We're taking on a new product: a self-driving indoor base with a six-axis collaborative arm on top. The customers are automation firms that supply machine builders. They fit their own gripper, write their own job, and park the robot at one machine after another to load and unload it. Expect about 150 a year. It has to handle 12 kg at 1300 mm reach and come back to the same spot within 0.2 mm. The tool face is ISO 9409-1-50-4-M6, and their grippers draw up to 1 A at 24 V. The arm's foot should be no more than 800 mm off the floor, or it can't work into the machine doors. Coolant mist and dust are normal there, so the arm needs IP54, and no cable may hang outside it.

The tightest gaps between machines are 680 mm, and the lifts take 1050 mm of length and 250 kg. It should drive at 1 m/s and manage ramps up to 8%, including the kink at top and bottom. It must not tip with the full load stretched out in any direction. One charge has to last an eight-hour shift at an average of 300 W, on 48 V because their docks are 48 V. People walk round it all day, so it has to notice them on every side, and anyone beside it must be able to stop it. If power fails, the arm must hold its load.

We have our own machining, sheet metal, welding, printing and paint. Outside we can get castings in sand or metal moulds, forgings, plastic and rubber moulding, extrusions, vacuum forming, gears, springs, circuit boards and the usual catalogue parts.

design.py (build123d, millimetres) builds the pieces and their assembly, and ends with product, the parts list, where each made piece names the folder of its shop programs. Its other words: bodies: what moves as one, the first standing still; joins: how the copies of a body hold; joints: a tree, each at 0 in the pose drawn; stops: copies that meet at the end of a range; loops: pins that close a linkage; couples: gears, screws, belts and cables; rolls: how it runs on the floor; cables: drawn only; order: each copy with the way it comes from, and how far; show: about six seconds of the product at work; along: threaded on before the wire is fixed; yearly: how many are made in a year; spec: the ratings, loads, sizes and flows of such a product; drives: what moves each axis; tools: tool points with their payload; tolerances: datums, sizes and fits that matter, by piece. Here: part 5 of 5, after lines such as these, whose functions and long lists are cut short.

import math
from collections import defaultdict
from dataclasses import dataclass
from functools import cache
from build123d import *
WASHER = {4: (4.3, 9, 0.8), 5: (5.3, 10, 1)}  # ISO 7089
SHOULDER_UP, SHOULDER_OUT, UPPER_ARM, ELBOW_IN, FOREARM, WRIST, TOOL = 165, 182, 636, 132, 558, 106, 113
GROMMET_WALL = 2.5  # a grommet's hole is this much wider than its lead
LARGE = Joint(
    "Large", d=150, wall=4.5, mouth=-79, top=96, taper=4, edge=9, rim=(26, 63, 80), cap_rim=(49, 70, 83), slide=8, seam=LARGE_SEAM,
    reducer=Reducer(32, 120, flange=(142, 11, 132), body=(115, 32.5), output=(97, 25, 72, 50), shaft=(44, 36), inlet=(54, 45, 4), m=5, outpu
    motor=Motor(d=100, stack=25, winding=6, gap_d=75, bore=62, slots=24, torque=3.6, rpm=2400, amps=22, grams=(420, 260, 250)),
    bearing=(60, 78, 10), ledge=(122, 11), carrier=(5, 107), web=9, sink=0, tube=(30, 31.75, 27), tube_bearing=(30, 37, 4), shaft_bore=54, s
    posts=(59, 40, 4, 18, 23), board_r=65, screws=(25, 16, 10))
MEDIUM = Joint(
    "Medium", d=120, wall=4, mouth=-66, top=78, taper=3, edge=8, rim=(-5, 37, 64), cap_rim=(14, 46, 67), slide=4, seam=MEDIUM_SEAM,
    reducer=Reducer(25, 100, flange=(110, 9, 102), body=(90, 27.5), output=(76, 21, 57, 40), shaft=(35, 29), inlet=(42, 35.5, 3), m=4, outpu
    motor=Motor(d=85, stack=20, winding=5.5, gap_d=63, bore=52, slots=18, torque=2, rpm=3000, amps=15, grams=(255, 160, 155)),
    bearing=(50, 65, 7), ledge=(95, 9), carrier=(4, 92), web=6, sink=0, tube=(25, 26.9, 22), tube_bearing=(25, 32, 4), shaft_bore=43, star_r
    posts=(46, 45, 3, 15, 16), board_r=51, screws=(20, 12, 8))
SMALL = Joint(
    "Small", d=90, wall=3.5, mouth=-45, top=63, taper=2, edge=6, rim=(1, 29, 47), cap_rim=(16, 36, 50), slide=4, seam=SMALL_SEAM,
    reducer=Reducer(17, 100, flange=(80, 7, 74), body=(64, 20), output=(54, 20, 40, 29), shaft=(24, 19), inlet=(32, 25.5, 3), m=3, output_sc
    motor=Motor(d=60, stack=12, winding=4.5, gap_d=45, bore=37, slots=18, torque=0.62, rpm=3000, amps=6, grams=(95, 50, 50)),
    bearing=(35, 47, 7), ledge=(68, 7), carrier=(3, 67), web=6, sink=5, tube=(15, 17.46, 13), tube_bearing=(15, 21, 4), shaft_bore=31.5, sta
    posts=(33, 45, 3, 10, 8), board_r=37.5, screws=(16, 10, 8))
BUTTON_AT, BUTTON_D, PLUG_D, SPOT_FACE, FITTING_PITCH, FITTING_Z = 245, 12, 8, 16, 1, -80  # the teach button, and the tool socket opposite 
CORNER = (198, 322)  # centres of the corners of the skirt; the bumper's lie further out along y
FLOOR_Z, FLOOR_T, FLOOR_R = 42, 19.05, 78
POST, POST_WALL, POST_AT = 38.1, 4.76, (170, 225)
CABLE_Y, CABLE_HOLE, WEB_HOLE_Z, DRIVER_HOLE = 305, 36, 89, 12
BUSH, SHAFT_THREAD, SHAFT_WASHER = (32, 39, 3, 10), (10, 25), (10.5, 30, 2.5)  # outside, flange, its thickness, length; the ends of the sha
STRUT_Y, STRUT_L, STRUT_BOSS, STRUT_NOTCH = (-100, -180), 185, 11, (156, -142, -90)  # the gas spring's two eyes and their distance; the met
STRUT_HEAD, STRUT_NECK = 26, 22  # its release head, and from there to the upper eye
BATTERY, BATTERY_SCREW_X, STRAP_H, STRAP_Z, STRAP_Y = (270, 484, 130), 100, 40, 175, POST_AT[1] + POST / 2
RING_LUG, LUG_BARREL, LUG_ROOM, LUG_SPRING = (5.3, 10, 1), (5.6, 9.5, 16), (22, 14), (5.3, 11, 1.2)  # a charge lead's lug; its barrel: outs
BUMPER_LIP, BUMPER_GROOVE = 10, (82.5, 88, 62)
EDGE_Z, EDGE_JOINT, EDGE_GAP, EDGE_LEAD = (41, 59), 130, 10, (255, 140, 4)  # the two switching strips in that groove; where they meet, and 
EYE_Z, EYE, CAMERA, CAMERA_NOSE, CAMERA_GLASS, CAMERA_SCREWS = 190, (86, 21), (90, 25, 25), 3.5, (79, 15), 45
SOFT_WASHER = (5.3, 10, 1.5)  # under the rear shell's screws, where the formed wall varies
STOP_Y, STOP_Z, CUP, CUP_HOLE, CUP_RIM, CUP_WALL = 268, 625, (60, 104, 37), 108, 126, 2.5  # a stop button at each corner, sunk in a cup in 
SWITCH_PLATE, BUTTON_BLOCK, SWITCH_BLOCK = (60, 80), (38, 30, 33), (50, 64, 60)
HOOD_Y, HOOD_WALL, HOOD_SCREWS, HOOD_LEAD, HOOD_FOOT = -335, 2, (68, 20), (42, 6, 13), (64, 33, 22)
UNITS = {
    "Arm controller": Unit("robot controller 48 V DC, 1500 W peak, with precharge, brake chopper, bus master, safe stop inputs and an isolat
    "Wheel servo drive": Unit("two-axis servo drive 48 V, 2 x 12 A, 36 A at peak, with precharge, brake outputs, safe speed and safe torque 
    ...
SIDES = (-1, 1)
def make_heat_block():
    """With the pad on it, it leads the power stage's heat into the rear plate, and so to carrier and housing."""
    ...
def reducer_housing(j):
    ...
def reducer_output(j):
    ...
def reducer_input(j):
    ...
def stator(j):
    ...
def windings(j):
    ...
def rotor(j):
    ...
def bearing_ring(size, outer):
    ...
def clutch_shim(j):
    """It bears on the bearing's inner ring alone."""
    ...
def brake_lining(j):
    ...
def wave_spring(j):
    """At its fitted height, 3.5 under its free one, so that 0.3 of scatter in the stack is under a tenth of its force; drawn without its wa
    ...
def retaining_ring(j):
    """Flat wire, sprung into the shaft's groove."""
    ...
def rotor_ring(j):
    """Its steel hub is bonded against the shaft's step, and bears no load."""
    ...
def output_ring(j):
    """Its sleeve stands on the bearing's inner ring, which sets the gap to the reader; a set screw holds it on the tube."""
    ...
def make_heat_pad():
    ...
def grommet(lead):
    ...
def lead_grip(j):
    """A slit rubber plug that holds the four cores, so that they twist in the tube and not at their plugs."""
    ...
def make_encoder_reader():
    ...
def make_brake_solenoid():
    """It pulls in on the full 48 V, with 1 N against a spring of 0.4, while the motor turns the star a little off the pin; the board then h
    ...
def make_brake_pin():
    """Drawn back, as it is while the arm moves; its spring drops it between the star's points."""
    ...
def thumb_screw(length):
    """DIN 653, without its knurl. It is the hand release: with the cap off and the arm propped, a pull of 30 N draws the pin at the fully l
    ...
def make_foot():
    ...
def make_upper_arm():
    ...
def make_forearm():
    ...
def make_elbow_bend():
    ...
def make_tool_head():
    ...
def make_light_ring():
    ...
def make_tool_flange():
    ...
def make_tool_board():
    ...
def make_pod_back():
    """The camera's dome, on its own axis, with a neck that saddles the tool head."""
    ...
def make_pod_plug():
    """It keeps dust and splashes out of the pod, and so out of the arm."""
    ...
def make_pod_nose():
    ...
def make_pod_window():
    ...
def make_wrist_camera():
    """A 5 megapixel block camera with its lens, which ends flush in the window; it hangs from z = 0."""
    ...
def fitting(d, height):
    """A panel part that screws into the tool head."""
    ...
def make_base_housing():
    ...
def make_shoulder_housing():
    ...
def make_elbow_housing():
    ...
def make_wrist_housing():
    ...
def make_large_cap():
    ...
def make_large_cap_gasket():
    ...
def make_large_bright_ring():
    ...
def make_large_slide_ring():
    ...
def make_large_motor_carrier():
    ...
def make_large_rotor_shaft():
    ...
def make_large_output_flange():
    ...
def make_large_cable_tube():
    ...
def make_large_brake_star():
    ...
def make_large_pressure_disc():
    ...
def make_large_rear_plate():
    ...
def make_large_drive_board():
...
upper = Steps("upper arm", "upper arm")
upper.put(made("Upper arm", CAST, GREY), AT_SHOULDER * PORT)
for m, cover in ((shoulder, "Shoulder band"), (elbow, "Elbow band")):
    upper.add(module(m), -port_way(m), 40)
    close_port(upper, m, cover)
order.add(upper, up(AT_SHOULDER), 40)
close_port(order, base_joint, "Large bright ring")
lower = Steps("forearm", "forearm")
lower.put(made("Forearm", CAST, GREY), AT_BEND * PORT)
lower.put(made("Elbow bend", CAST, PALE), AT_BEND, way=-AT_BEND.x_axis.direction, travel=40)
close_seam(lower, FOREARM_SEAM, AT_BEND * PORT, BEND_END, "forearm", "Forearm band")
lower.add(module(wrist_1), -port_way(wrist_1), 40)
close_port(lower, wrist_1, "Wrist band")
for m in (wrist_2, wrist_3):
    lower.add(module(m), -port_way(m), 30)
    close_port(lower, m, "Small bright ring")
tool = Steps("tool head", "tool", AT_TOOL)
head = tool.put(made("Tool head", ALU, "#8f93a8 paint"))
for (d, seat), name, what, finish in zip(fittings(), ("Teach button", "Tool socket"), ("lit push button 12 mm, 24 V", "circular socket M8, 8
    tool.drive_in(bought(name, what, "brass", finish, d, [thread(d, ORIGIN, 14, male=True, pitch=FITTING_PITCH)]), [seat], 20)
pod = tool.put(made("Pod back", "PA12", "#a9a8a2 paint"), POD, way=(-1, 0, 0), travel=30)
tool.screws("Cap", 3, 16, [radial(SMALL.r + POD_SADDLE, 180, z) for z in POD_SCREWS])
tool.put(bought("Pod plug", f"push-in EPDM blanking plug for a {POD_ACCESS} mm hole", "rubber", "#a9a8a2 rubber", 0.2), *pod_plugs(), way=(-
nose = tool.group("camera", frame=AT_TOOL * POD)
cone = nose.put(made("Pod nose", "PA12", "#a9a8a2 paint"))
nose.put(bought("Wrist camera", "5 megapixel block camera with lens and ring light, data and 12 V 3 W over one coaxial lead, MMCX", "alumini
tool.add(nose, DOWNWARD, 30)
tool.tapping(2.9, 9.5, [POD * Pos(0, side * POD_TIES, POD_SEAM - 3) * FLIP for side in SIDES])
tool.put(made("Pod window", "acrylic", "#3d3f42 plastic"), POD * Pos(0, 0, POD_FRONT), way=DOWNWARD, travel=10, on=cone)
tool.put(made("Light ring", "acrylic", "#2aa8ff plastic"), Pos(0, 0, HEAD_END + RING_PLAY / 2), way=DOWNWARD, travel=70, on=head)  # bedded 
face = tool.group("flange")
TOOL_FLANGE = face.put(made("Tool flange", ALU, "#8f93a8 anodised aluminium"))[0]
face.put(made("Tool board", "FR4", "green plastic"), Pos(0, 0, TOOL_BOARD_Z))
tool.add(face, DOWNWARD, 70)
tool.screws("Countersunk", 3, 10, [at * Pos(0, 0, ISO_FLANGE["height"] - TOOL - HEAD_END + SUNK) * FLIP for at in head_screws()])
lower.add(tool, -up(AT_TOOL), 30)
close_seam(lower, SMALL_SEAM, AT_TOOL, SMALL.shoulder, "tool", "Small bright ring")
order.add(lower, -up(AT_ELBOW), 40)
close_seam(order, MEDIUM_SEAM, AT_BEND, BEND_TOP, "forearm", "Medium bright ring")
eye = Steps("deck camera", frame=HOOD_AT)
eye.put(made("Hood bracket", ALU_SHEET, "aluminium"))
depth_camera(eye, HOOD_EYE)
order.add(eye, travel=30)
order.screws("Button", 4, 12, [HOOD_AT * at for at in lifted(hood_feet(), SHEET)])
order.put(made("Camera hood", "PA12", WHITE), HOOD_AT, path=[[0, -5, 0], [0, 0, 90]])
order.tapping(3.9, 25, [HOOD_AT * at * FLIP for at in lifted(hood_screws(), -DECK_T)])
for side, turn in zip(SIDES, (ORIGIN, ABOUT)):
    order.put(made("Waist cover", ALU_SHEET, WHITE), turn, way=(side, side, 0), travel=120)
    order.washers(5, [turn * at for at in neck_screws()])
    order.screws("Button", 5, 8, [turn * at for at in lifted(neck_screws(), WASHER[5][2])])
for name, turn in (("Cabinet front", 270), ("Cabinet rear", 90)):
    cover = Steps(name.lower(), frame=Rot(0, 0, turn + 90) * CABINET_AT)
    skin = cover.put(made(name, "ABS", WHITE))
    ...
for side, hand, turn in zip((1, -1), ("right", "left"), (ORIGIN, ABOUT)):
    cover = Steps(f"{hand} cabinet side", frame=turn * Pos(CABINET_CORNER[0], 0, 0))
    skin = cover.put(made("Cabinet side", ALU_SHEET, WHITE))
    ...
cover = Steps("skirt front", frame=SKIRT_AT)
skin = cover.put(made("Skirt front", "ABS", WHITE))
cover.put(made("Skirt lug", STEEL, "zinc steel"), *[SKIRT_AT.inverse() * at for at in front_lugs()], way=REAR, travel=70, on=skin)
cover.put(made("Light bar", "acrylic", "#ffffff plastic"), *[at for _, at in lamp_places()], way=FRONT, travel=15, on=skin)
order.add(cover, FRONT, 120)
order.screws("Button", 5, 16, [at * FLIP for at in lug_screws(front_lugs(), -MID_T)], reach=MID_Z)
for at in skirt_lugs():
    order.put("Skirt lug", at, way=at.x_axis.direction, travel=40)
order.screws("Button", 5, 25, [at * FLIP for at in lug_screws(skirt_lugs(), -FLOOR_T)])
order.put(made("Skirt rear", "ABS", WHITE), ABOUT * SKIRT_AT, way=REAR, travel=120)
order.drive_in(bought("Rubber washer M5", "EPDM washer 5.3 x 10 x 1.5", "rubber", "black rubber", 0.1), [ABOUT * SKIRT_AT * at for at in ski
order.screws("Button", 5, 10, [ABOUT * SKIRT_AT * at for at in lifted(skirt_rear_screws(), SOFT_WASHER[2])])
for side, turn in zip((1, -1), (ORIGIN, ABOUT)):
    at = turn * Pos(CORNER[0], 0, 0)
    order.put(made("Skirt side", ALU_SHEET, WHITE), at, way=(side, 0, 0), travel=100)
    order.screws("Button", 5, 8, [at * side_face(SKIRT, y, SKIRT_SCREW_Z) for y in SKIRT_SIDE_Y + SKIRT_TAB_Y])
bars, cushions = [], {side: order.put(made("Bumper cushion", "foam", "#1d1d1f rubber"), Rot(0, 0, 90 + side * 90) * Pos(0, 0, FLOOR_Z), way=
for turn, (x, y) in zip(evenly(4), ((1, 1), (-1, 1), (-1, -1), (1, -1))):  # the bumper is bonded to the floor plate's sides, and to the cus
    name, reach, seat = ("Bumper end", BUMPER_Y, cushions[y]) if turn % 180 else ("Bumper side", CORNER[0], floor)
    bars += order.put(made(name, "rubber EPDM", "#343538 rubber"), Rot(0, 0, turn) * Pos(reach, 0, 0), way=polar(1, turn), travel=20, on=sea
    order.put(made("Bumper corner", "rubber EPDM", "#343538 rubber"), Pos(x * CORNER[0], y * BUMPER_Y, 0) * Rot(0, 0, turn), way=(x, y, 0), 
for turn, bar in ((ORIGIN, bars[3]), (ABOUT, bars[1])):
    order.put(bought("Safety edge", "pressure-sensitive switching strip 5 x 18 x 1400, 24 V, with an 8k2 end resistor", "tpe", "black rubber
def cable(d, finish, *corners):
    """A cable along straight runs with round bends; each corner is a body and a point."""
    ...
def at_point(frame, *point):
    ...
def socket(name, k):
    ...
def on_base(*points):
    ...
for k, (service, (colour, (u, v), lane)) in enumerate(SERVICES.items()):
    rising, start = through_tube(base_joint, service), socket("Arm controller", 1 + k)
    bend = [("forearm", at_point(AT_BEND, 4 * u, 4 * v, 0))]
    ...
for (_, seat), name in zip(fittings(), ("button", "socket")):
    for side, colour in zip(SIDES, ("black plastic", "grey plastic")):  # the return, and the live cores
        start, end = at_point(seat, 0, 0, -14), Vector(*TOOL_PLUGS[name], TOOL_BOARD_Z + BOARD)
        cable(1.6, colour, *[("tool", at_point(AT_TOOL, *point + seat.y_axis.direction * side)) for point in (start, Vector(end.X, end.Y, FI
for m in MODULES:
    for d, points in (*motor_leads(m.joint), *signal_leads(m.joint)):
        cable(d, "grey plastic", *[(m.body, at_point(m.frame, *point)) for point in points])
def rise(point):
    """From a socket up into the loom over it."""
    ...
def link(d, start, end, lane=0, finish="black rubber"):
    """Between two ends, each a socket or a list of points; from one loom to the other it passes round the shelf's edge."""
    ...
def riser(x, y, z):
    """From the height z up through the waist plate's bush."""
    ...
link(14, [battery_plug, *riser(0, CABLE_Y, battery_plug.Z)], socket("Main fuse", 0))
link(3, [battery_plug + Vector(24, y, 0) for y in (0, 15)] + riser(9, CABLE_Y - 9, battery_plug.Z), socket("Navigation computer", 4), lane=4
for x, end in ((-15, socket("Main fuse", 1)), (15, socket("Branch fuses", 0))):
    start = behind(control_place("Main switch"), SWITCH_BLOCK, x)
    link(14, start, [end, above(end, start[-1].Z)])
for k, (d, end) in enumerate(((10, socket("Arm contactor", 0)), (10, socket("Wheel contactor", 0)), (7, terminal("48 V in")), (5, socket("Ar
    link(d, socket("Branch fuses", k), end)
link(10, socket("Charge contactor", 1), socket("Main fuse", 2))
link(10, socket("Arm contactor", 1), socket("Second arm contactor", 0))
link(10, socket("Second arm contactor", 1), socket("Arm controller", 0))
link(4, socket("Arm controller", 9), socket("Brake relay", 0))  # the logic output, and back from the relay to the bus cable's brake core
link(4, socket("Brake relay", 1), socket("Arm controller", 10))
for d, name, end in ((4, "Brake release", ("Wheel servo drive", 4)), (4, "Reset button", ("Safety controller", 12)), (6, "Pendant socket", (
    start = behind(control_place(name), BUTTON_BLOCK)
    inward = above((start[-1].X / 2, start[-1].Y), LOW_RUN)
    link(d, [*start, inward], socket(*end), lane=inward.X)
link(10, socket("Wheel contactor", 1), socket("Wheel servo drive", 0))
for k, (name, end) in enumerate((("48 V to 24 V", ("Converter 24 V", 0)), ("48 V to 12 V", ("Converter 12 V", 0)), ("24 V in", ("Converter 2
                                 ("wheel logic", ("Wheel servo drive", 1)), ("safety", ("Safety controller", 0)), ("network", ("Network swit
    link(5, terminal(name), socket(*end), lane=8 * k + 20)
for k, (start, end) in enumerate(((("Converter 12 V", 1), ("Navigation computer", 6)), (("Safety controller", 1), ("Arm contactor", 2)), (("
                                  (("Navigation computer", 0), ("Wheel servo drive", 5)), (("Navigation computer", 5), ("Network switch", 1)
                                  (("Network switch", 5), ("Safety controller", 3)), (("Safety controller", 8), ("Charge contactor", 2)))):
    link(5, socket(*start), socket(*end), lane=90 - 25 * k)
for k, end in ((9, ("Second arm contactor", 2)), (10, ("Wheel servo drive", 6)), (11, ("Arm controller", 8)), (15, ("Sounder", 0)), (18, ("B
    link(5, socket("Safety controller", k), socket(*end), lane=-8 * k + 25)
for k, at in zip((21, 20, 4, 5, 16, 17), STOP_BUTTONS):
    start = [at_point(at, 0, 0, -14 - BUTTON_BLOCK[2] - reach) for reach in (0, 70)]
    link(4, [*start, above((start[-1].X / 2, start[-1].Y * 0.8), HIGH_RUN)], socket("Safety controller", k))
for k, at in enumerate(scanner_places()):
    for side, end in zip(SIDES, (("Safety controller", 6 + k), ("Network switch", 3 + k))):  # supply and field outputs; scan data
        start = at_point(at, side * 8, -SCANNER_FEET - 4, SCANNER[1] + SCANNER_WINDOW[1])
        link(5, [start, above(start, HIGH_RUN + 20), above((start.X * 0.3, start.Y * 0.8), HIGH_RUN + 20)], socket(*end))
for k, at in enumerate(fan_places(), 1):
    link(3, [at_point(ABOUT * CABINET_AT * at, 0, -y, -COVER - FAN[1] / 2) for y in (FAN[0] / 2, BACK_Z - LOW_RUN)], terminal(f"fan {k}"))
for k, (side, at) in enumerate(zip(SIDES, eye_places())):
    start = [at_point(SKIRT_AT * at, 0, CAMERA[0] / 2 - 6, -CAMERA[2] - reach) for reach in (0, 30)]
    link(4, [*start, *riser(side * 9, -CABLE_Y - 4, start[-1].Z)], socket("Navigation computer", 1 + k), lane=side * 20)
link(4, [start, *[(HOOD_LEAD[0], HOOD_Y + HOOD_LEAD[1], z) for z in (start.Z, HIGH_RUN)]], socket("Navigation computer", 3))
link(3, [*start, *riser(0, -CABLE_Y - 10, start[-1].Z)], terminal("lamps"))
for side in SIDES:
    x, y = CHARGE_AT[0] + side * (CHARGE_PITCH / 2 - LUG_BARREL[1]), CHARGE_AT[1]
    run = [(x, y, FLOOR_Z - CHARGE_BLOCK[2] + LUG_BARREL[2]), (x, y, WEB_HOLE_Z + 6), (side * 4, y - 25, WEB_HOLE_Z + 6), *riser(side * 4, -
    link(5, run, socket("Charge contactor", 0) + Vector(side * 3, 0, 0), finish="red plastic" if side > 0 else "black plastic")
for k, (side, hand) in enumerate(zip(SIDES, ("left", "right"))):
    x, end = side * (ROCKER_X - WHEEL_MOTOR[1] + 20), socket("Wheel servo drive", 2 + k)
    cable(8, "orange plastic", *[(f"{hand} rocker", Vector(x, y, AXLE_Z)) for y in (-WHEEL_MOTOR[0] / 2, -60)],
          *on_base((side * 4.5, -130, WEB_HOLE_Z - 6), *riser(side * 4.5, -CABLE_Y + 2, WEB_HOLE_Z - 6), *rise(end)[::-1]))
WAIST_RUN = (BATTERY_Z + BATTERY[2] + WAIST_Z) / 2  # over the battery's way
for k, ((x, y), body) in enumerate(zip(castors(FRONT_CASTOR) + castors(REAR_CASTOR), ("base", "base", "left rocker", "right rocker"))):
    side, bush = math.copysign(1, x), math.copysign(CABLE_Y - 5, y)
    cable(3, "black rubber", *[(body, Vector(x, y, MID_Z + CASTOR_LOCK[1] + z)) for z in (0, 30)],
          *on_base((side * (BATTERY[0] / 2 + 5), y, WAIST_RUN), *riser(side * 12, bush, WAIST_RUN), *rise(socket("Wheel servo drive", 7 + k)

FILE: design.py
for k, (side, (rod, at)) in enumerate(zip(SIDES, STRUTS.items())):
    lead = [(rod, at_point(at, 0, STRUT_HEAD / 2 + reach, STRUT_L - STRUT_NECK - 14)) for reach in (0, 25)]
    cable(3, "black rubber", *lead, *on_base((side * (BATTERY[0] / 2 + 5), STRUT_Y[0] - 30, WAIST_RUN), (side * BATTERY_SCREW_X, -POST_AT[1], WAIST_RUN + 5), *riser(side * 11, -CABLE_Y - 8, WAIST_RUN + 5), *rise(socket("Wheel servo drive", 11 + k))[::-1]))
for k, (x, y) in enumerate(edge_leads()):
    side, under = math.copysign(1, x), FLOOR_Z - 14
    strip_x = side * (CORNER[0] + sum(BUMPER_GROOVE[:2]) / 2)
    run = [(strip_x, y, EDGE_Z[0]), (strip_x, y, under), (x, y, under), (x, y, EYE_Z), (side * POST_AT[0], y, WAIST_RUN), (side * BATTERY_SCREW_X, -side * POST_AT[1], WAIST_RUN)]
    link(3, run + riser(-side * 7, -side * (CABLE_Y + 11), WAIST_RUN), socket("Safety controller", 13 + k), lane=side * 50)


if __name__ == "__main__":
    assembly = Compound(children=[
        *(PLACES["Floor plate"] * make_floor_plate()),  # Floor plate
        *(PLACES["Pivot web"] * make_pivot_web()),  # Pivot web
        *(PLACES["Front web"] * make_front_web()),  # Front web
        *(PLACES["Cross web"] * make_cross_web()),  # Cross web
        *(PLACES["Rear web"] * make_rear_web()),  # Rear web
        *(PLACES["Middle plate"] * make_middle_plate()),  # Middle plate
        *(PLACES["Lower post"] * make_lower_post()),  # Lower post
        *(PLACES["Strut lug"] * make_strut_lug()),  # Strut lug
        *(PLACES["Waist plate"] * make_waist_plate()),  # Waist plate
        *(PLACES["Upper post"] * make_upper_post()),  # Upper post
        *(PLACES["Waist tab"] * make_waist_tab()),  # Waist tab
        *(PLACES["Skirt tab"] * make_skirt_tab()),  # Skirt tab
        *(PLACES["Top bar"] * make_top_bar()),  # Top bar
        *(PLACES["Cable bush"] * make_cable_bush()),  # Cable bush
        *(PLACES["Floor grommet"] * grommet(EDGE_LEAD[2])),  # Floor grommet
        *(PLACES["Castor plate"] * make_castor_plate()),  # Castor plate
        *(PLACES["Castor fork"] * make_castor_fork()),  # Castor fork
        *(PLACES["Castor wheels"] * make_castor_wheels()),  # Castor wheels
        *(PLACES["Rocker"] * make_rocker()),  # Rocker
        *(PLACES["Pivot bush"] * make_pivot_bush()),  # Pivot bush
        *(PLACES["Wheel gear motor"] * make_gear_motor_case()),  # Wheel gear motor
        *(PLACES["Wheel gear output"] * make_gear_motor_output()),  # Wheel gear output
        *(PLACES["Wheel hub"] * make_wheel_hub()),  # Wheel hub
        *(PLACES["Wheel tyre"] * make_wheel_tyre()),  # Wheel tyre
        *(PLACES["Castor pad"] * make_castor_pad()),  # Castor pad
        *(PLACES["Pivot shaft"] * make_pivot_shaft()),  # Pivot shaft
        *(PLACES["Shaft washer"] * washer(*SHAFT_WASHER)),  # Shaft washer
        *(PLACES["Gas spring tube"] * make_strut_tube()),  # Gas spring tube
        *(PLACES["Gas spring rod"] * make_strut_rod()),  # Gas spring rod
        *(PLACES["Shoulder screw"] * make_shoulder_screw()),  # Shoulder screw
        *(PLACES["Charge block"] * make_charge_block()),  # Charge block
        *(PLACES["Charge pad"] * make_charge_pad()),  # Charge pad
        *(PLACES["Ring lug"] * make_ring_lug()),  # Ring lug
        *(PLACES["Spring washer M5"] * washer(*LUG_SPRING)),  # Spring washer M5
        *(PLACES["Battery"] * make_battery()),  # Battery
        *(PLACES["Battery strap"] * make_battery_strap()),  # Battery strap
        *(PLACES["Battery runner"] * make_battery_runner()),  # Battery runner
        *(PLACES["Guide pin"] * make_guide_pin()),  # Guide pin
        *(PLACES["Sensor bracket"] * make_sensor_bracket()),  # Sensor bracket
        *(PLACES["Lamp board"] * make_lamp_board()),  # Lamp board
        *(PLACES["Depth camera"] * make_depth_camera()),  # Depth camera
        *(PLACES["Depth camera glass"] * make_depth_camera_glass()),  # Depth camera glass
        *(PLACES["Laser scanner"] * make_scanner()),  # Laser scanner
        *(PLACES["Laser scanner window"] * make_scanner_window()),  # Laser scanner window
        *(PLACES["Scanner bracket"] * make_scanner_bracket()),  # Scanner bracket
        *(PLACES["Power board"] * make_power_board()),  # Power board
        *(PLACES["Arm controller"] * electric_unit(UNITS["Arm controller"])),  # Arm controller
        *(PLACES["Wheel servo drive"] * electric_unit(UNITS["Wheel servo drive"])),  # Wheel servo drive
        *(PLACES["Converter 24 V"] * electric_unit(UNITS["Converter 24 V"])),  # Converter 24 V
        *(PLACES["Converter 12 V"] * electric_unit(UNITS["Converter 12 V"])),  # Converter 12 V
        *(PLACES["Arm contactor"] * electric_unit(UNITS["Arm contactor"])),  # Arm contactor
        *(PLACES["Second arm contactor"] * electric_unit(UNITS["Second arm contactor"])),  # Second arm contactor
        *(PLACES["Wheel contactor"] * electric_unit(UNITS["Wheel contactor"])),  # Wheel contactor
        *(PLACES["Charge contactor"] * electric_unit(UNITS["Charge contactor"])),  # Charge contactor
        *(PLACES["Brake relay"] * electric_unit(UNITS["Brake relay"])),  # Brake relay
        *(PLACES["Main fuse"] * electric_unit(UNITS["Main fuse"])),  # Main fuse
        *(PLACES["Branch fuses"] * electric_unit(UNITS["Branch fuses"])),  # Branch fuses
        *(PLACES["Sounder"] * electric_unit(UNITS["Sounder"])),  # Sounder
        *(PLACES["Shelf rail"] * make_shelf_rail()),  # Shelf rail
        *(PLACES["Shelf"] * make_shelf()),  # Shelf
        *(PLACES["Clinch nut M4"] * make_clinch_nut()),  # Clinch nut M4
        *(PLACES["Navigation computer"] * electric_unit(UNITS["Navigation computer"])),  # Navigation computer
        *(PLACES["Safety controller"] * electric_unit(UNITS["Safety controller"])),  # Safety controller
        *(PLACES["Network switch"] * electric_unit(UNITS["Network switch"])),  # Network switch
        *(PLACES["Large lead grip"] * lead_grip(LARGE)),  # Large lead grip
        *(PLACES["Deck"] * make_deck()),  # Deck
        *(PLACES["Deck grommet"] * grommet(HOOD_LEAD[2] - GROMMET_WALL)),  # Deck grommet
        *(PLACES["Foot"] * make_foot()),  # Foot
        *(PLACES["Base housing"] * make_base_housing()),  # Base housing
        *(PLACES["Large reducer housing"] * reducer_housing(LARGE)),  # Large reducer housing
        *(PLACES["Large reducer output"] * reducer_output(LARGE)),  # Large reducer output
        *(PLACES["Large reducer input"] * reducer_input(LARGE)),  # Large reducer input
        *(PLACES["Large rotor shaft"] * make_large_rotor_shaft()),  # Large rotor shaft
        *(PLACES["Large motor rotor"] * rotor(LARGE)),  # Large motor rotor
        *(PLACES["Large motor carrier"] * make_large_motor_carrier()),  # Large motor carrier
        *(PLACES["Large motor stator"] * stator(LARGE)),  # Large motor stator
        *(PLACES["Large motor windings"] * windings(LARGE)),  # Large motor windings
        *(PLACES["Large bearing outer ring"] * bearing_ring(LARGE.bearing, outer=True)),  # Large bearing outer ring
        *(PLACES["Large bearing inner ring"] * bearing_ring(LARGE.bearing, outer=False)),  # Large bearing inner ring
        *(PLACES["Large clutch shim"] * clutch_shim(LARGE)),  # Large clutch shim
        *(PLACES["Large pressure disc"] * make_large_pressure_disc()),  # Large pressure disc
        *(PLACES["Large brake star"] * make_large_brake_star()),  # Large brake star
        *(PLACES["Large brake lining"] * brake_lining(LARGE)),  # Large brake lining
        *(PLACES["Large wave spring"] * wave_spring(LARGE)),  # Large wave spring
        *(PLACES["Large retaining ring"] * retaining_ring(LARGE)),  # Large retaining ring
        *(PLACES["Large rotor encoder ring"] * rotor_ring(LARGE)),  # Large rotor encoder ring
        *(PLACES["Large output flange"] * make_large_output_flange()),  # Large output flange
        *(PLACES["Large cable tube"] * make_large_cable_tube()),  # Large cable tube
        *(PLACES["Large slide ring"] * make_large_slide_ring()),  # Large slide ring
        *(PLACES["Large rear plate"] * make_large_rear_plate()),  # Large rear plate
        *(PLACES["Large tube bearing outer ring"] * bearing_ring(LARGE.tube_bearing, outer=True)),  # Large tube bearing outer ring
        *(PLACES["Large tube bearing inner ring"] * bearing_ring(LARGE.tube_bearing, outer=False)),  # Large tube bearing inner ring
        *(PLACES["Large grommet"] * grommet(LARGE.lead)),  # Large grommet
        *(PLACES["Brake solenoid"] * make_brake_solenoid()),  # Brake solenoid
        *(PLACES["Brake pin"] * make_brake_pin()),  # Brake pin
        *(PLACES["Thumb screw M3x20"] * thumb_screw(20)),  # Thumb screw M3x20
        *(PLACES["Thumb screw M3x10"] * thumb_screw(10)),  # Thumb screw M3x10
        *(PLACES["Encoder reader"] * make_encoder_reader()),  # Encoder reader
        *(PLACES["Large output encoder ring"] * output_ring(LARGE)),  # Large output encoder ring
        *(PLACES["Heat block"] * make_heat_block()),  # Heat block
        *(PLACES["Heat pad"] * make_heat_pad()),  # Heat pad
        *(PLACES["Large drive board"] * make_large_drive_board()),  # Large drive board
        *(PLACES["Large cap gasket"] * make_large_cap_gasket()),  # Large cap gasket
        *(PLACES["Large cap"] * make_large_cap()),  # Large cap
        *(PLACES["Large bright ring"] * make_large_bright_ring()),  # Large bright ring
        *(PLACES["Upper arm"] * make_upper_arm()),  # Upper arm
        *(PLACES["Shoulder housing"] * make_shoulder_housing()),  # Shoulder housing
        *(PLACES["Shoulder band"] * make_shoulder_band()),  # Shoulder band
        *(PLACES["Elbow housing"] * make_elbow_housing()),  # Elbow housing
        *(PLACES["Medium reducer housing"] * reducer_housing(MEDIUM)),  # Medium reducer housing
        *(PLACES["Medium reducer output"] * reducer_output(MEDIUM)),  # Medium reducer output
        *(PLACES["Medium reducer input"] * reducer_input(MEDIUM)),  # Medium reducer input
        *(PLACES["Medium rotor shaft"] * make_medium_rotor_shaft()),  # Medium rotor shaft
        *(PLACES["Medium motor rotor"] * rotor(MEDIUM)),  # Medium motor rotor
        *(PLACES["Medium motor carrier"] * make_medium_motor_carrier()),  # Medium motor carrier
        *(PLACES["Medium motor stator"] * stator(MEDIUM)),  # Medium motor stator
        *(PLACES["Medium motor windings"] * windings(MEDIUM)),  # Medium motor windings
        *(PLACES["Medium bearing outer ring"] * bearing_ring(MEDIUM.bearing, outer=True)),  # Medium bearing outer ring
        *(PLACES["Medium bearing inner ring"] * bearing_ring(MEDIUM.bearing, outer=False)),  # Medium bearing inner ring
        *(PLACES["Medium clutch shim"] * clutch_shim(MEDIUM)),  # Medium clutch shim

        *(PLACES["Medium pressure disc"] * make_medium_pressure_disc()),  # Medium pressure disc
        *(PLACES["Medium brake star"] * make_medium_brake_star()),  # Medium brake star
        *(PLACES["Medium brake lining"] * brake_lining(MEDIUM)),  # Medium brake lining
        *(PLACES["Medium wave spring"] * wave_spring(MEDIUM)),  # Medium wave spring
        *(PLACES["Medium retaining ring"] * retaining_ring(MEDIUM)),  # Medium retaining ring
        *(PLACES["Medium rotor encoder ring"] * rotor_ring(MEDIUM)),  # Medium rotor encoder ring
        *(PLACES["Medium output flange"] * make_medium_output_flange()),  # Medium output flange
        *(PLACES["Medium cable tube"] * make_medium_cable_tube()),  # Medium cable tube
        *(PLACES["Medium slide ring"] * make_medium_slide_ring()),  # Medium slide ring
        *(PLACES["Medium rear plate"] * make_medium_rear_plate()),  # Medium rear plate
        *(PLACES["Medium tube bearing outer ring"] * bearing_ring(MEDIUM.tube_bearing, outer=True)),  # Medium tube bearing outer ring
        *(PLACES["Medium tube bearing inner ring"] * bearing_ring(MEDIUM.tube_bearing, outer=False)),  # Medium tube bearing inner ring
        *(PLACES["Medium grommet"] * grommet(MEDIUM.lead)),  # Medium grommet
        *(PLACES["Medium output encoder ring"] * output_ring(MEDIUM)),  # Medium output encoder ring
        *(PLACES["Medium drive board"] * make_medium_drive_board()),  # Medium drive board
        *(PLACES["Medium lead grip"] * lead_grip(MEDIUM)),  # Medium lead grip
        *(PLACES["Medium cap gasket"] * make_medium_cap_gasket()),  # Medium cap gasket
        *(PLACES["Medium cap"] * make_medium_cap()),  # Medium cap
        *(PLACES["Elbow band"] * make_elbow_band()),  # Elbow band
        *(PLACES["Forearm"] * make_forearm()),  # Forearm
        *(PLACES["Elbow bend"] * make_elbow_bend()),  # Elbow bend
        *(PLACES["Forearm band"] * make_forearm_band()),  # Forearm band
        *(PLACES["Wrist housing"] * make_wrist_housing()),  # Wrist housing
        *(PLACES["Small reducer housing"] * reducer_housing(SMALL)),  # Small reducer housing
        *(PLACES["Small reducer output"] * reducer_output(SMALL)),  # Small reducer output
        *(PLACES["Small reducer input"] * reducer_input(SMALL)),  # Small reducer input
        *(PLACES["Small rotor shaft"] * make_small_rotor_shaft()),  # Small rotor shaft
        *(PLACES["Small motor rotor"] * rotor(SMALL)),  # Small motor rotor
        *(PLACES["Small motor carrier"] * make_small_motor_carrier()),  # Small motor carrier
        *(PLACES["Small motor stator"] * stator(SMALL)),  # Small motor stator
        *(PLACES["Small motor windings"] * windings(SMALL)),  # Small motor windings
        *(PLACES["Small bearing outer ring"] * bearing_ring(SMALL.bearing, outer=True)),  # Small bearing outer ring
        *(PLACES["Small bearing inner ring"] * bearing_ring(SMALL.bearing, outer=False)),  # Small bearing inner ring
        *(PLACES["Small clutch shim"] * clutch_shim(SMALL)),  # Small clutch shim
        *(PLACES["Small pressure disc"] * make_small_pressure_disc()),  # Small pressure disc
        *(PLACES["Small brake star"] * make_small_brake_star()),  # Small brake star
        *(PLACES["Small brake lining"] * brake_lining(SMALL)),  # Small brake lining
        *(PLACES["Small wave spring"] * wave_spring(SMALL)),  # Small wave spring
        *(PLACES["Small retaining ring"] * retaining_ring(SMALL)),  # Small retaining ring
        *(PLACES["Small rotor encoder ring"] * rotor_ring(SMALL)),  # Small rotor encoder ring
        *(PLACES["Small output flange"] * make_small_output_flange()),  # Small output flange
        *(PLACES["Small cable tube"] * make_small_cable_tube()),  # Small cable tube
        *(PLACES["Small slide ring"] * make_small_slide_ring()),  # Small slide ring
        *(PLACES["Small rear plate"] * make_small_rear_plate()),  # Small rear plate
        *(PLACES["Small tube bearing outer ring"] * bearing_ring(SMALL.tube_bearing, outer=True)),  # Small tube bearing outer ring
        *(PLACES["Small tube bearing inner ring"] * bearing_ring(SMALL.tube_bearing, outer=False)),  # Small tube bearing inner ring
        *(PLACES["Small grommet"] * grommet(SMALL.lead)),  # Small grommet
        *(PLACES["Small output encoder ring"] * output_ring(SMALL)),  # Small output encoder ring
        *(PLACES["Small drive board"] * make_small_drive_board()),  # Small drive board
        *(PLACES["Small lead grip"] * lead_grip(SMALL)),  # Small lead grip
        *(PLACES["Small cap gasket"] * make_small_cap_gasket()),  # Small cap gasket
        *(PLACES["Small cap"] * make_small_cap()),  # Small cap
        *(PLACES["Wrist band"] * make_wrist_band()),  # Wrist band
        *(PLACES["Small bright ring"] * make_small_bright_ring()),  # Small bright ring
        *(PLACES["Tool head"] * make_tool_head()),  # Tool head
        *(PLACES["Teach button"] * fitting(BUTTON_D, 2.5)),  # Teach button
        *(PLACES["Tool socket"] * fitting(PLUG_D, 4)),  # Tool socket
        *(PLACES["Pod back"] * make_pod_back()),  # Pod back
        *(PLACES["Pod plug"] * make_pod_plug()),  # Pod plug
        *(PLACES["Pod nose"] * make_pod_nose()),  # Pod nose
        *(PLACES["Wrist camera"] * make_wrist_camera()),  # Wrist camera
        *(PLACES["Pod window"] * make_pod_window()),  # Pod window
        *(PLACES["Light ring"] * make_light_ring()),  # Light ring
        *(PLACES["Tool flange"] * make_tool_flange()),  # Tool flange
        *(PLACES["Tool board"] * make_tool_board()),  # Tool board
        *(PLACES["Medium bright ring"] * make_medium_bright_ring()),  # Medium bright ring
        *(PLACES["Hood bracket"] * make_hood_bracket()),  # Hood bracket
        *(PLACES["Camera hood"] * make_camera_hood()),  # Camera hood
        *(PLACES["Waist cover"] * make_waist_cover()),  # Waist cover
        *(PLACES["Cabinet front"] * make_cabinet_front()),  # Cabinet front
        *(PLACES["Lower lug"] * make_lower_lug()),  # Lower lug
        *(PLACES["Upper lug"] * make_upper_lug()),  # Upper lug
        *(PLACES["Cabinet rear"] * make_cabinet_rear()),  # Cabinet rear
        *(PLACES["Fan frame"] * make_fan_frame()),  # Fan frame
        *(PLACES["Fan rotor"] * make_fan_rotor()),  # Fan rotor
        *(PLACES["Fan screw"] * tapping_screw(5, 12)),  # Fan screw
        *(PLACES["Stop button"] * make_switch_body()),  # Stop button
        *(PLACES["Switch plate"] * make_switch_plate()),  # Switch plate
        *(PLACES["Stop button head"] * make_stop_head()),  # Stop button head
        *(PLACES["Stop button contacts"] * switch_contacts(BUTTON_BLOCK, CUP_WALL)),  # Stop button contacts
        *(PLACES["Stop plate"] * make_stop_plate()),  # Stop plate
        *(PLACES["End stop contacts"] * switch_contacts(BUTTON_BLOCK)),  # End stop contacts
        *(PLACES["Main switch"] * make_switch_body()),  # Main switch
        *(PLACES["Main switch knob"] * make_switch_knob()),  # Main switch knob
        *(PLACES["Main switch contacts"] * switch_contacts(SWITCH_BLOCK)),  # Main switch contacts
        *(PLACES["Brake release"] * make_switch_body()),  # Brake release
        *(PLACES["Brake release head"] * make_button_head()),  # Brake release head
        *(PLACES["Brake release contacts"] * switch_contacts(BUTTON_BLOCK)),  # Brake release contacts
        *(PLACES["Reset button"] * make_switch_body()),  # Reset button
        *(PLACES["Reset button head"] * make_button_head()),  # Reset button head
        *(PLACES["Reset button contacts"] * switch_contacts(BUTTON_BLOCK)),  # Reset button contacts
        *(PLACES["Charge socket"] * make_switch_body()),  # Charge socket
        *(PLACES["Charge socket insert"] * socket_insert(3, 2.5, 4)),  # Charge socket insert
        *(PLACES["Charge socket terminals"] * switch_contacts(BUTTON_BLOCK)),  # Charge socket terminals
        *(PLACES["Pendant socket"] * make_switch_body()),  # Pendant socket
        *(PLACES["Pendant socket insert"] * socket_insert(12, 1.2, 6)),  # Pendant socket insert
        *(PLACES["Pendant socket terminals"] * switch_contacts(BUTTON_BLOCK)),  # Pendant socket terminals
        *(PLACES["Cabinet side"] * make_cabinet_side()),  # Cabinet side
        *(PLACES["Stop cup"] * make_stop_cup()),  # Stop cup
        *(PLACES["Skirt front"] * make_skirt_front()),  # Skirt front
        *(PLACES["Skirt lug"] * make_skirt_lug()),  # Skirt lug
        *(PLACES["Light bar"] * make_light_bar()),  # Light bar
        *(PLACES["Skirt rear"] * make_skirt_rear()),  # Skirt rear
        *(PLACES["Rubber washer M5"] * washer(*SOFT_WASHER)),  # Rubber washer M5
        *(PLACES["Skirt side"] * make_skirt_side()),  # Skirt side
        *(PLACES["Bumper cushion"] * make_bumper_cushion()),  # Bumper cushion
        *(PLACES["Bumper side"] * make_bumper_side()),  # Bumper side
        *(PLACES["Bumper corner"] * make_bumper_corner()),  # Bumper corner
        *(PLACES["Bumper end"] * make_bumper_end()),  # Bumper end
        *(PLACES["Safety edge"] * make_safety_edge()),  # Safety edge
        *(PLACES["Button screw M3x5 with lock patch"] * screw("Button", 3, 5)),  # Button screw M3x5 with lock patch
        *(PLACES["Button screw M3x6 with lock patch"] * screw("Button", 3, 6)),  # Button screw M3x6 with lock patch
        *(PLACES["Button screw M3x8 with lock patch"] * screw("Button", 3, 8)),  # Button screw M3x8 with lock patch
        *(PLACES["Button screw M4x6 with lock patch"] * screw("Button", 4, 6)),  # Button screw M4x6 with lock patch
        *(PLACES["Button screw M4x8 with lock patch"] * screw("Button", 4, 8)),  # Button screw M4x8 with lock patch
        *(PLACES["Button screw M4x12 with lock patch"] * screw("Button", 4, 12)),  # Button screw M4x12 with lock patch
        *(PLACES["Button screw M5x8 with lock patch"] * screw("Button", 5, 8)),  # Button screw M5x8 with lock patch
        *(PLACES["Button screw M5x10 with lock patch"] * screw("Button", 5, 10)),  # Button screw M5x10 with lock patch
        *(PLACES["Button screw M5x12 with lock patch"] * screw("Button", 5, 12)),  # Button screw M5x12 with lock patch
        *(PLACES["Button screw M5x16 with lock patch"] * screw("Button", 5, 16)),  # Button screw M5x16 with lock patch
        *(PLACES["Button screw M5x25 with lock patch"] * screw("Button", 5, 25)),  # Button screw M5x25 with lock patch
        *(PLACES["Cap screw M2x5 with lock patch"] * screw("Cap", 2, 5)),  # Cap screw M2x5 with lock patch
        *(PLACES["Cap screw M3x8 with lock patch"] * screw("Cap", 3, 8)),  # Cap screw M3x8 with lock patch
        *(PLACES["Cap screw M3x10 with lock patch"] * screw("Cap", 3, 10)),  # Cap screw M3x10 with lock patch
        *(PLACES["Cap screw M3x16 with lock patch"] * screw("Cap", 3, 16)),  # Cap screw M3x16 with lock patch
        *(PLACES["Cap screw M4x10 with lock patch"] * screw("Cap", 4, 10)),  # Cap screw M4x10 with lock patch
        *(PLACES["Cap screw M4x12 with lock patch"] * screw("Cap", 4, 12)),  # Cap screw M4x12 with lock patch
        *(PLACES["Cap screw M4x20 with lock patch"] * screw("Cap", 4, 20)),  # Cap screw M4x20 with lock patch
        *(PLACES["Cap screw M5x16 with lock patch"] * screw("Cap", 5, 16)),  # Cap screw M5x16 with lock patch
        *(PLACES["Cap screw M5x25 with lock patch"] * screw("Cap", 5, 25)),  # Cap screw M5x25 with lock patch
        *(PLACES["Cap screw M6x18 with lock patch"] * screw("Cap", 6, 18)),  # Cap screw M6x18 with lock patch
        *(PLACES["Cap screw M8x12 with lock patch"] * screw("Cap", 8, 12)),  # Cap screw M8x12 with lock patch
        *(PLACES["Cap screw M8x16 with lock patch"] * screw("Cap", 8, 16)),  # Cap screw M8x16 with lock patch
        *(PLACES["Cap screw M8x30 with lock patch"] * screw("Cap", 8, 30)),  # Cap screw M8x30 with lock patch
        *(PLACES["Cap screw M10x20 with lock patch"] * screw("Cap", 10, 20)),  # Cap screw M10x20 with lock patch
        *(PLACES["Cap screw M10x30 with lock patch"] * screw("Cap", 10, 30)),  # Cap screw M10x30 with lock patch
        *(PLACES["Countersunk screw M3x10 with lock patch"] * screw("Countersunk", 3, 10)),  # Countersunk screw M3x10 with lock patch
        *(PLACES["Countersunk screw M3x16 with lock patch"] * screw("Countersunk", 3, 16)),  # Countersunk screw M3x16 with lock patch
        *(PLACES["Countersunk screw M4x12 with lock patch"] * screw("Countersunk", 4, 12)),  # Countersunk screw M4x12 with lock patch
        *(PLACES["Countersunk screw M4x25 with lock patch"] * screw("Countersunk", 4, 25)),  # Countersunk screw M4x25 with lock patch
        *(PLACES["Countersunk screw M5x16 with lock patch"] * screw("Countersunk", 5, 16)),  # Countersunk screw M5x16 with lock patch
        *(PLACES["Countersunk screw M8x25 with lock patch"] * screw("Countersunk", 8, 25)),  # Countersunk screw M8x25 with lock patch
        *(PLACES["Dowel 6x20"] * make_dowel()),  # Dowel 6x20
        *(PLACES["Nut M4"] * nut(4)),  # Nut M4
        *(PLACES["Nut M5"] * nut(5)),  # Nut M5
        *(PLACES["Set screw M2x3 with lock patch"] * make_set_screw()),  # Set screw M2x3 with lock patch
        *(PLACES["Standoff M3x5"] * standoff(3, 5)),  # Standoff M3x5
        *(PLACES["Standoff M3x8"] * standoff(3, 8)),  # Standoff M3x8
        *(PLACES["Standoff M3x10"] * standoff(3, 10)),  # Standoff M3x10
        *(PLACES["Standoff M3x12"] * standoff(3, 12)),  # Standoff M3x12
        *(PLACES["Standoff M3x15"] * standoff(3, 15)),  # Standoff M3x15
        *(PLACES["Standoff M3x16"] * standoff(3, 16)),  # Standoff M3x16
        *(PLACES["Standoff M4x18"] * standoff(4, 18)),  # Standoff M4x18
        *(PLACES["Standoff M4x23"] * standoff(4, 23)),  # Standoff M4x23
        *(PLACES["Tapping screw 2.9x9.5"] * tapping_screw(2.9, 9.5)),  # Tapping screw 2.9x9.5
        *(PLACES["Tapping screw 3.9x25"] * tapping_screw(3.9, 25)),  # Tapping screw 3.9x25
        *(PLACES["Washer M4"] * washer(*WASHER[4])),  # Washer M4
        *(PLACES["Washer M5"] * washer(*WASHER[5])),  # Washer M5
    ])

product = {
    "name": "Mobile manipulator: six-axis collaborative robot arm on an autonomous mobile robot base",
    "yearly": 150,
    "pieces": PIECES,
    "bodies": dict(BODIES),
    "joins": JOINS,
    "joints": JOINTS,
    "loops": LOOPS,
    "stops": STOPS,
    "couples": COUPLES,
    "drives": DRIVES,
    "tolerances": TOLERANCES,
    "tools": [{"on": TOOL_FLANGE, "at": xyz(at_point(AT_TOOL, 0, 0, -TOOL)), "payload_kg": 12}],
    "rolls": {"along": list(FRONT), "wheels": [[wheel, tyre] for wheel, tyre in TYRES.items()] + [[f"castor roll {k}", f"Castor wheels-{k}"] for k in range(1, 5)]},

    # 48 V: battery (51.2 V, 60 Ah, 100 A) > 63 A fuse > main switch, all in 10 mm2 > branch fuses: 32 A to the arm and 32 A to the wheels in 4 mm2, 10 A to the power board, 5 A to the arm's logic.
    #   Charge pads > charge contactor > 32 A fuse > battery. The safety controller closes that contactor only at the dock, so the bare pads are dead elsewhere.
    #   Charge socket > 10 A fuse > battery, past every switch, so that a hand-plugged charger wakes a flat battery. The battery reports to the navigation computer by CAN.
    #   Two arm contactors in series > arm controller (31 A at peak) > plus and minus cores, 4 mm2 to the elbow, and from a 15 A fuse on its board 1.5 mm2 to the wrists.
    # Each drive board feeds its motor (22, 15 or 6 A), and reads its rotor and output encoders, each by its own lead; a CAN bus chains the boards
    #   The bus cable has five cores: CAN, return, the arm controller's 48 V logic output (2 A, of which 1.4 are used), which keeps encoders and tool alive in a stop, and the brake supply.
    #   Logic output > brake relay > brake core > each solenoid (0.33 A to pull in, one after another) > its board's transistor. Nothing else feeds that core: with the relay open, all six pins drop whatever a board does.
    #   The teach button only asks for hand guiding, in which the motors carry the arm. Without drive power a brake is freed only by hand, at its thumb screw.
    #   Wheel contactor > wheel servo drive (2 x 12 A, 36 A at peak; it precharges its own capacitors) > a hybrid cable to each gear motor: phases, brake and encoder. Its brake outputs also free the four castors and both gas springs; the release button frees them all for pushing.
    # 24 V, 8 A: power board > converter > power board > safety controller, network switch, logic and brakes of the wheel drive, logic of the arm controller, two fans, lamp board.
    #   The safety controller feeds and reads both scanners, both safety edges, the six stop buttons, a pendant's stop and enabling switch and the reset button, and sounds the warning. In a stop the drives brake to rest;
    #   after 0.4 s it opens the brake relay, and after 0.5 s both arm contactors, the wheel contactor and the wheel drive's safe torque off. Each coil's cable brings back a mirror contact; only the reset button starts them again.
    # 12 V, 12 A: power board > converter > navigation computer, which feeds the three depth cameras by USB, and takes both scanners' ranges through the network switch. The wrist camera's coaxial lead runs to the arm controller.
    # The tool board, behind its own 1.25 A fuse, reads the teach button, lights the ring and feeds the tool socket through an electronic fuse that limits at 1.7 A.
    "cables": CABLES,  # the ties that bundle the looms and hold them to posts and shelf are left out
    "order": order.steps,
    "show": [
        {"move": {"roll": 400}, "seconds": 1.2},
        {"move": {"base": -60, "shoulder": -25, "elbow": -60}, "seconds": 1.4},
        {"move": {"base": -60, "shoulder": -45, "elbow": -85, "wrist 1": 50, "wrist 2": 90, "tool roll": 135}, "seconds": 1.2},
        {"light": True, "seconds": 0.4},
        {"move": {"base": 60, "shoulder": -10, "elbow": -70, "wrist 1": 20, "wrist 2": 90, "tool roll": -140}, "seconds": 1.5},
        {"move": {"base": 0, "shoulder": 0, "elbow": 0, "wrist 1": 0, "wrist 2": 0, "tool roll": 0}, "seconds": 1.3},
    ],
    "spec": {"grams": 215000,
             "volts": 48, "watts": 300, "run_hours": 8, "mates": [[TOOL_FLANGE, "PCD 50"]]},
}
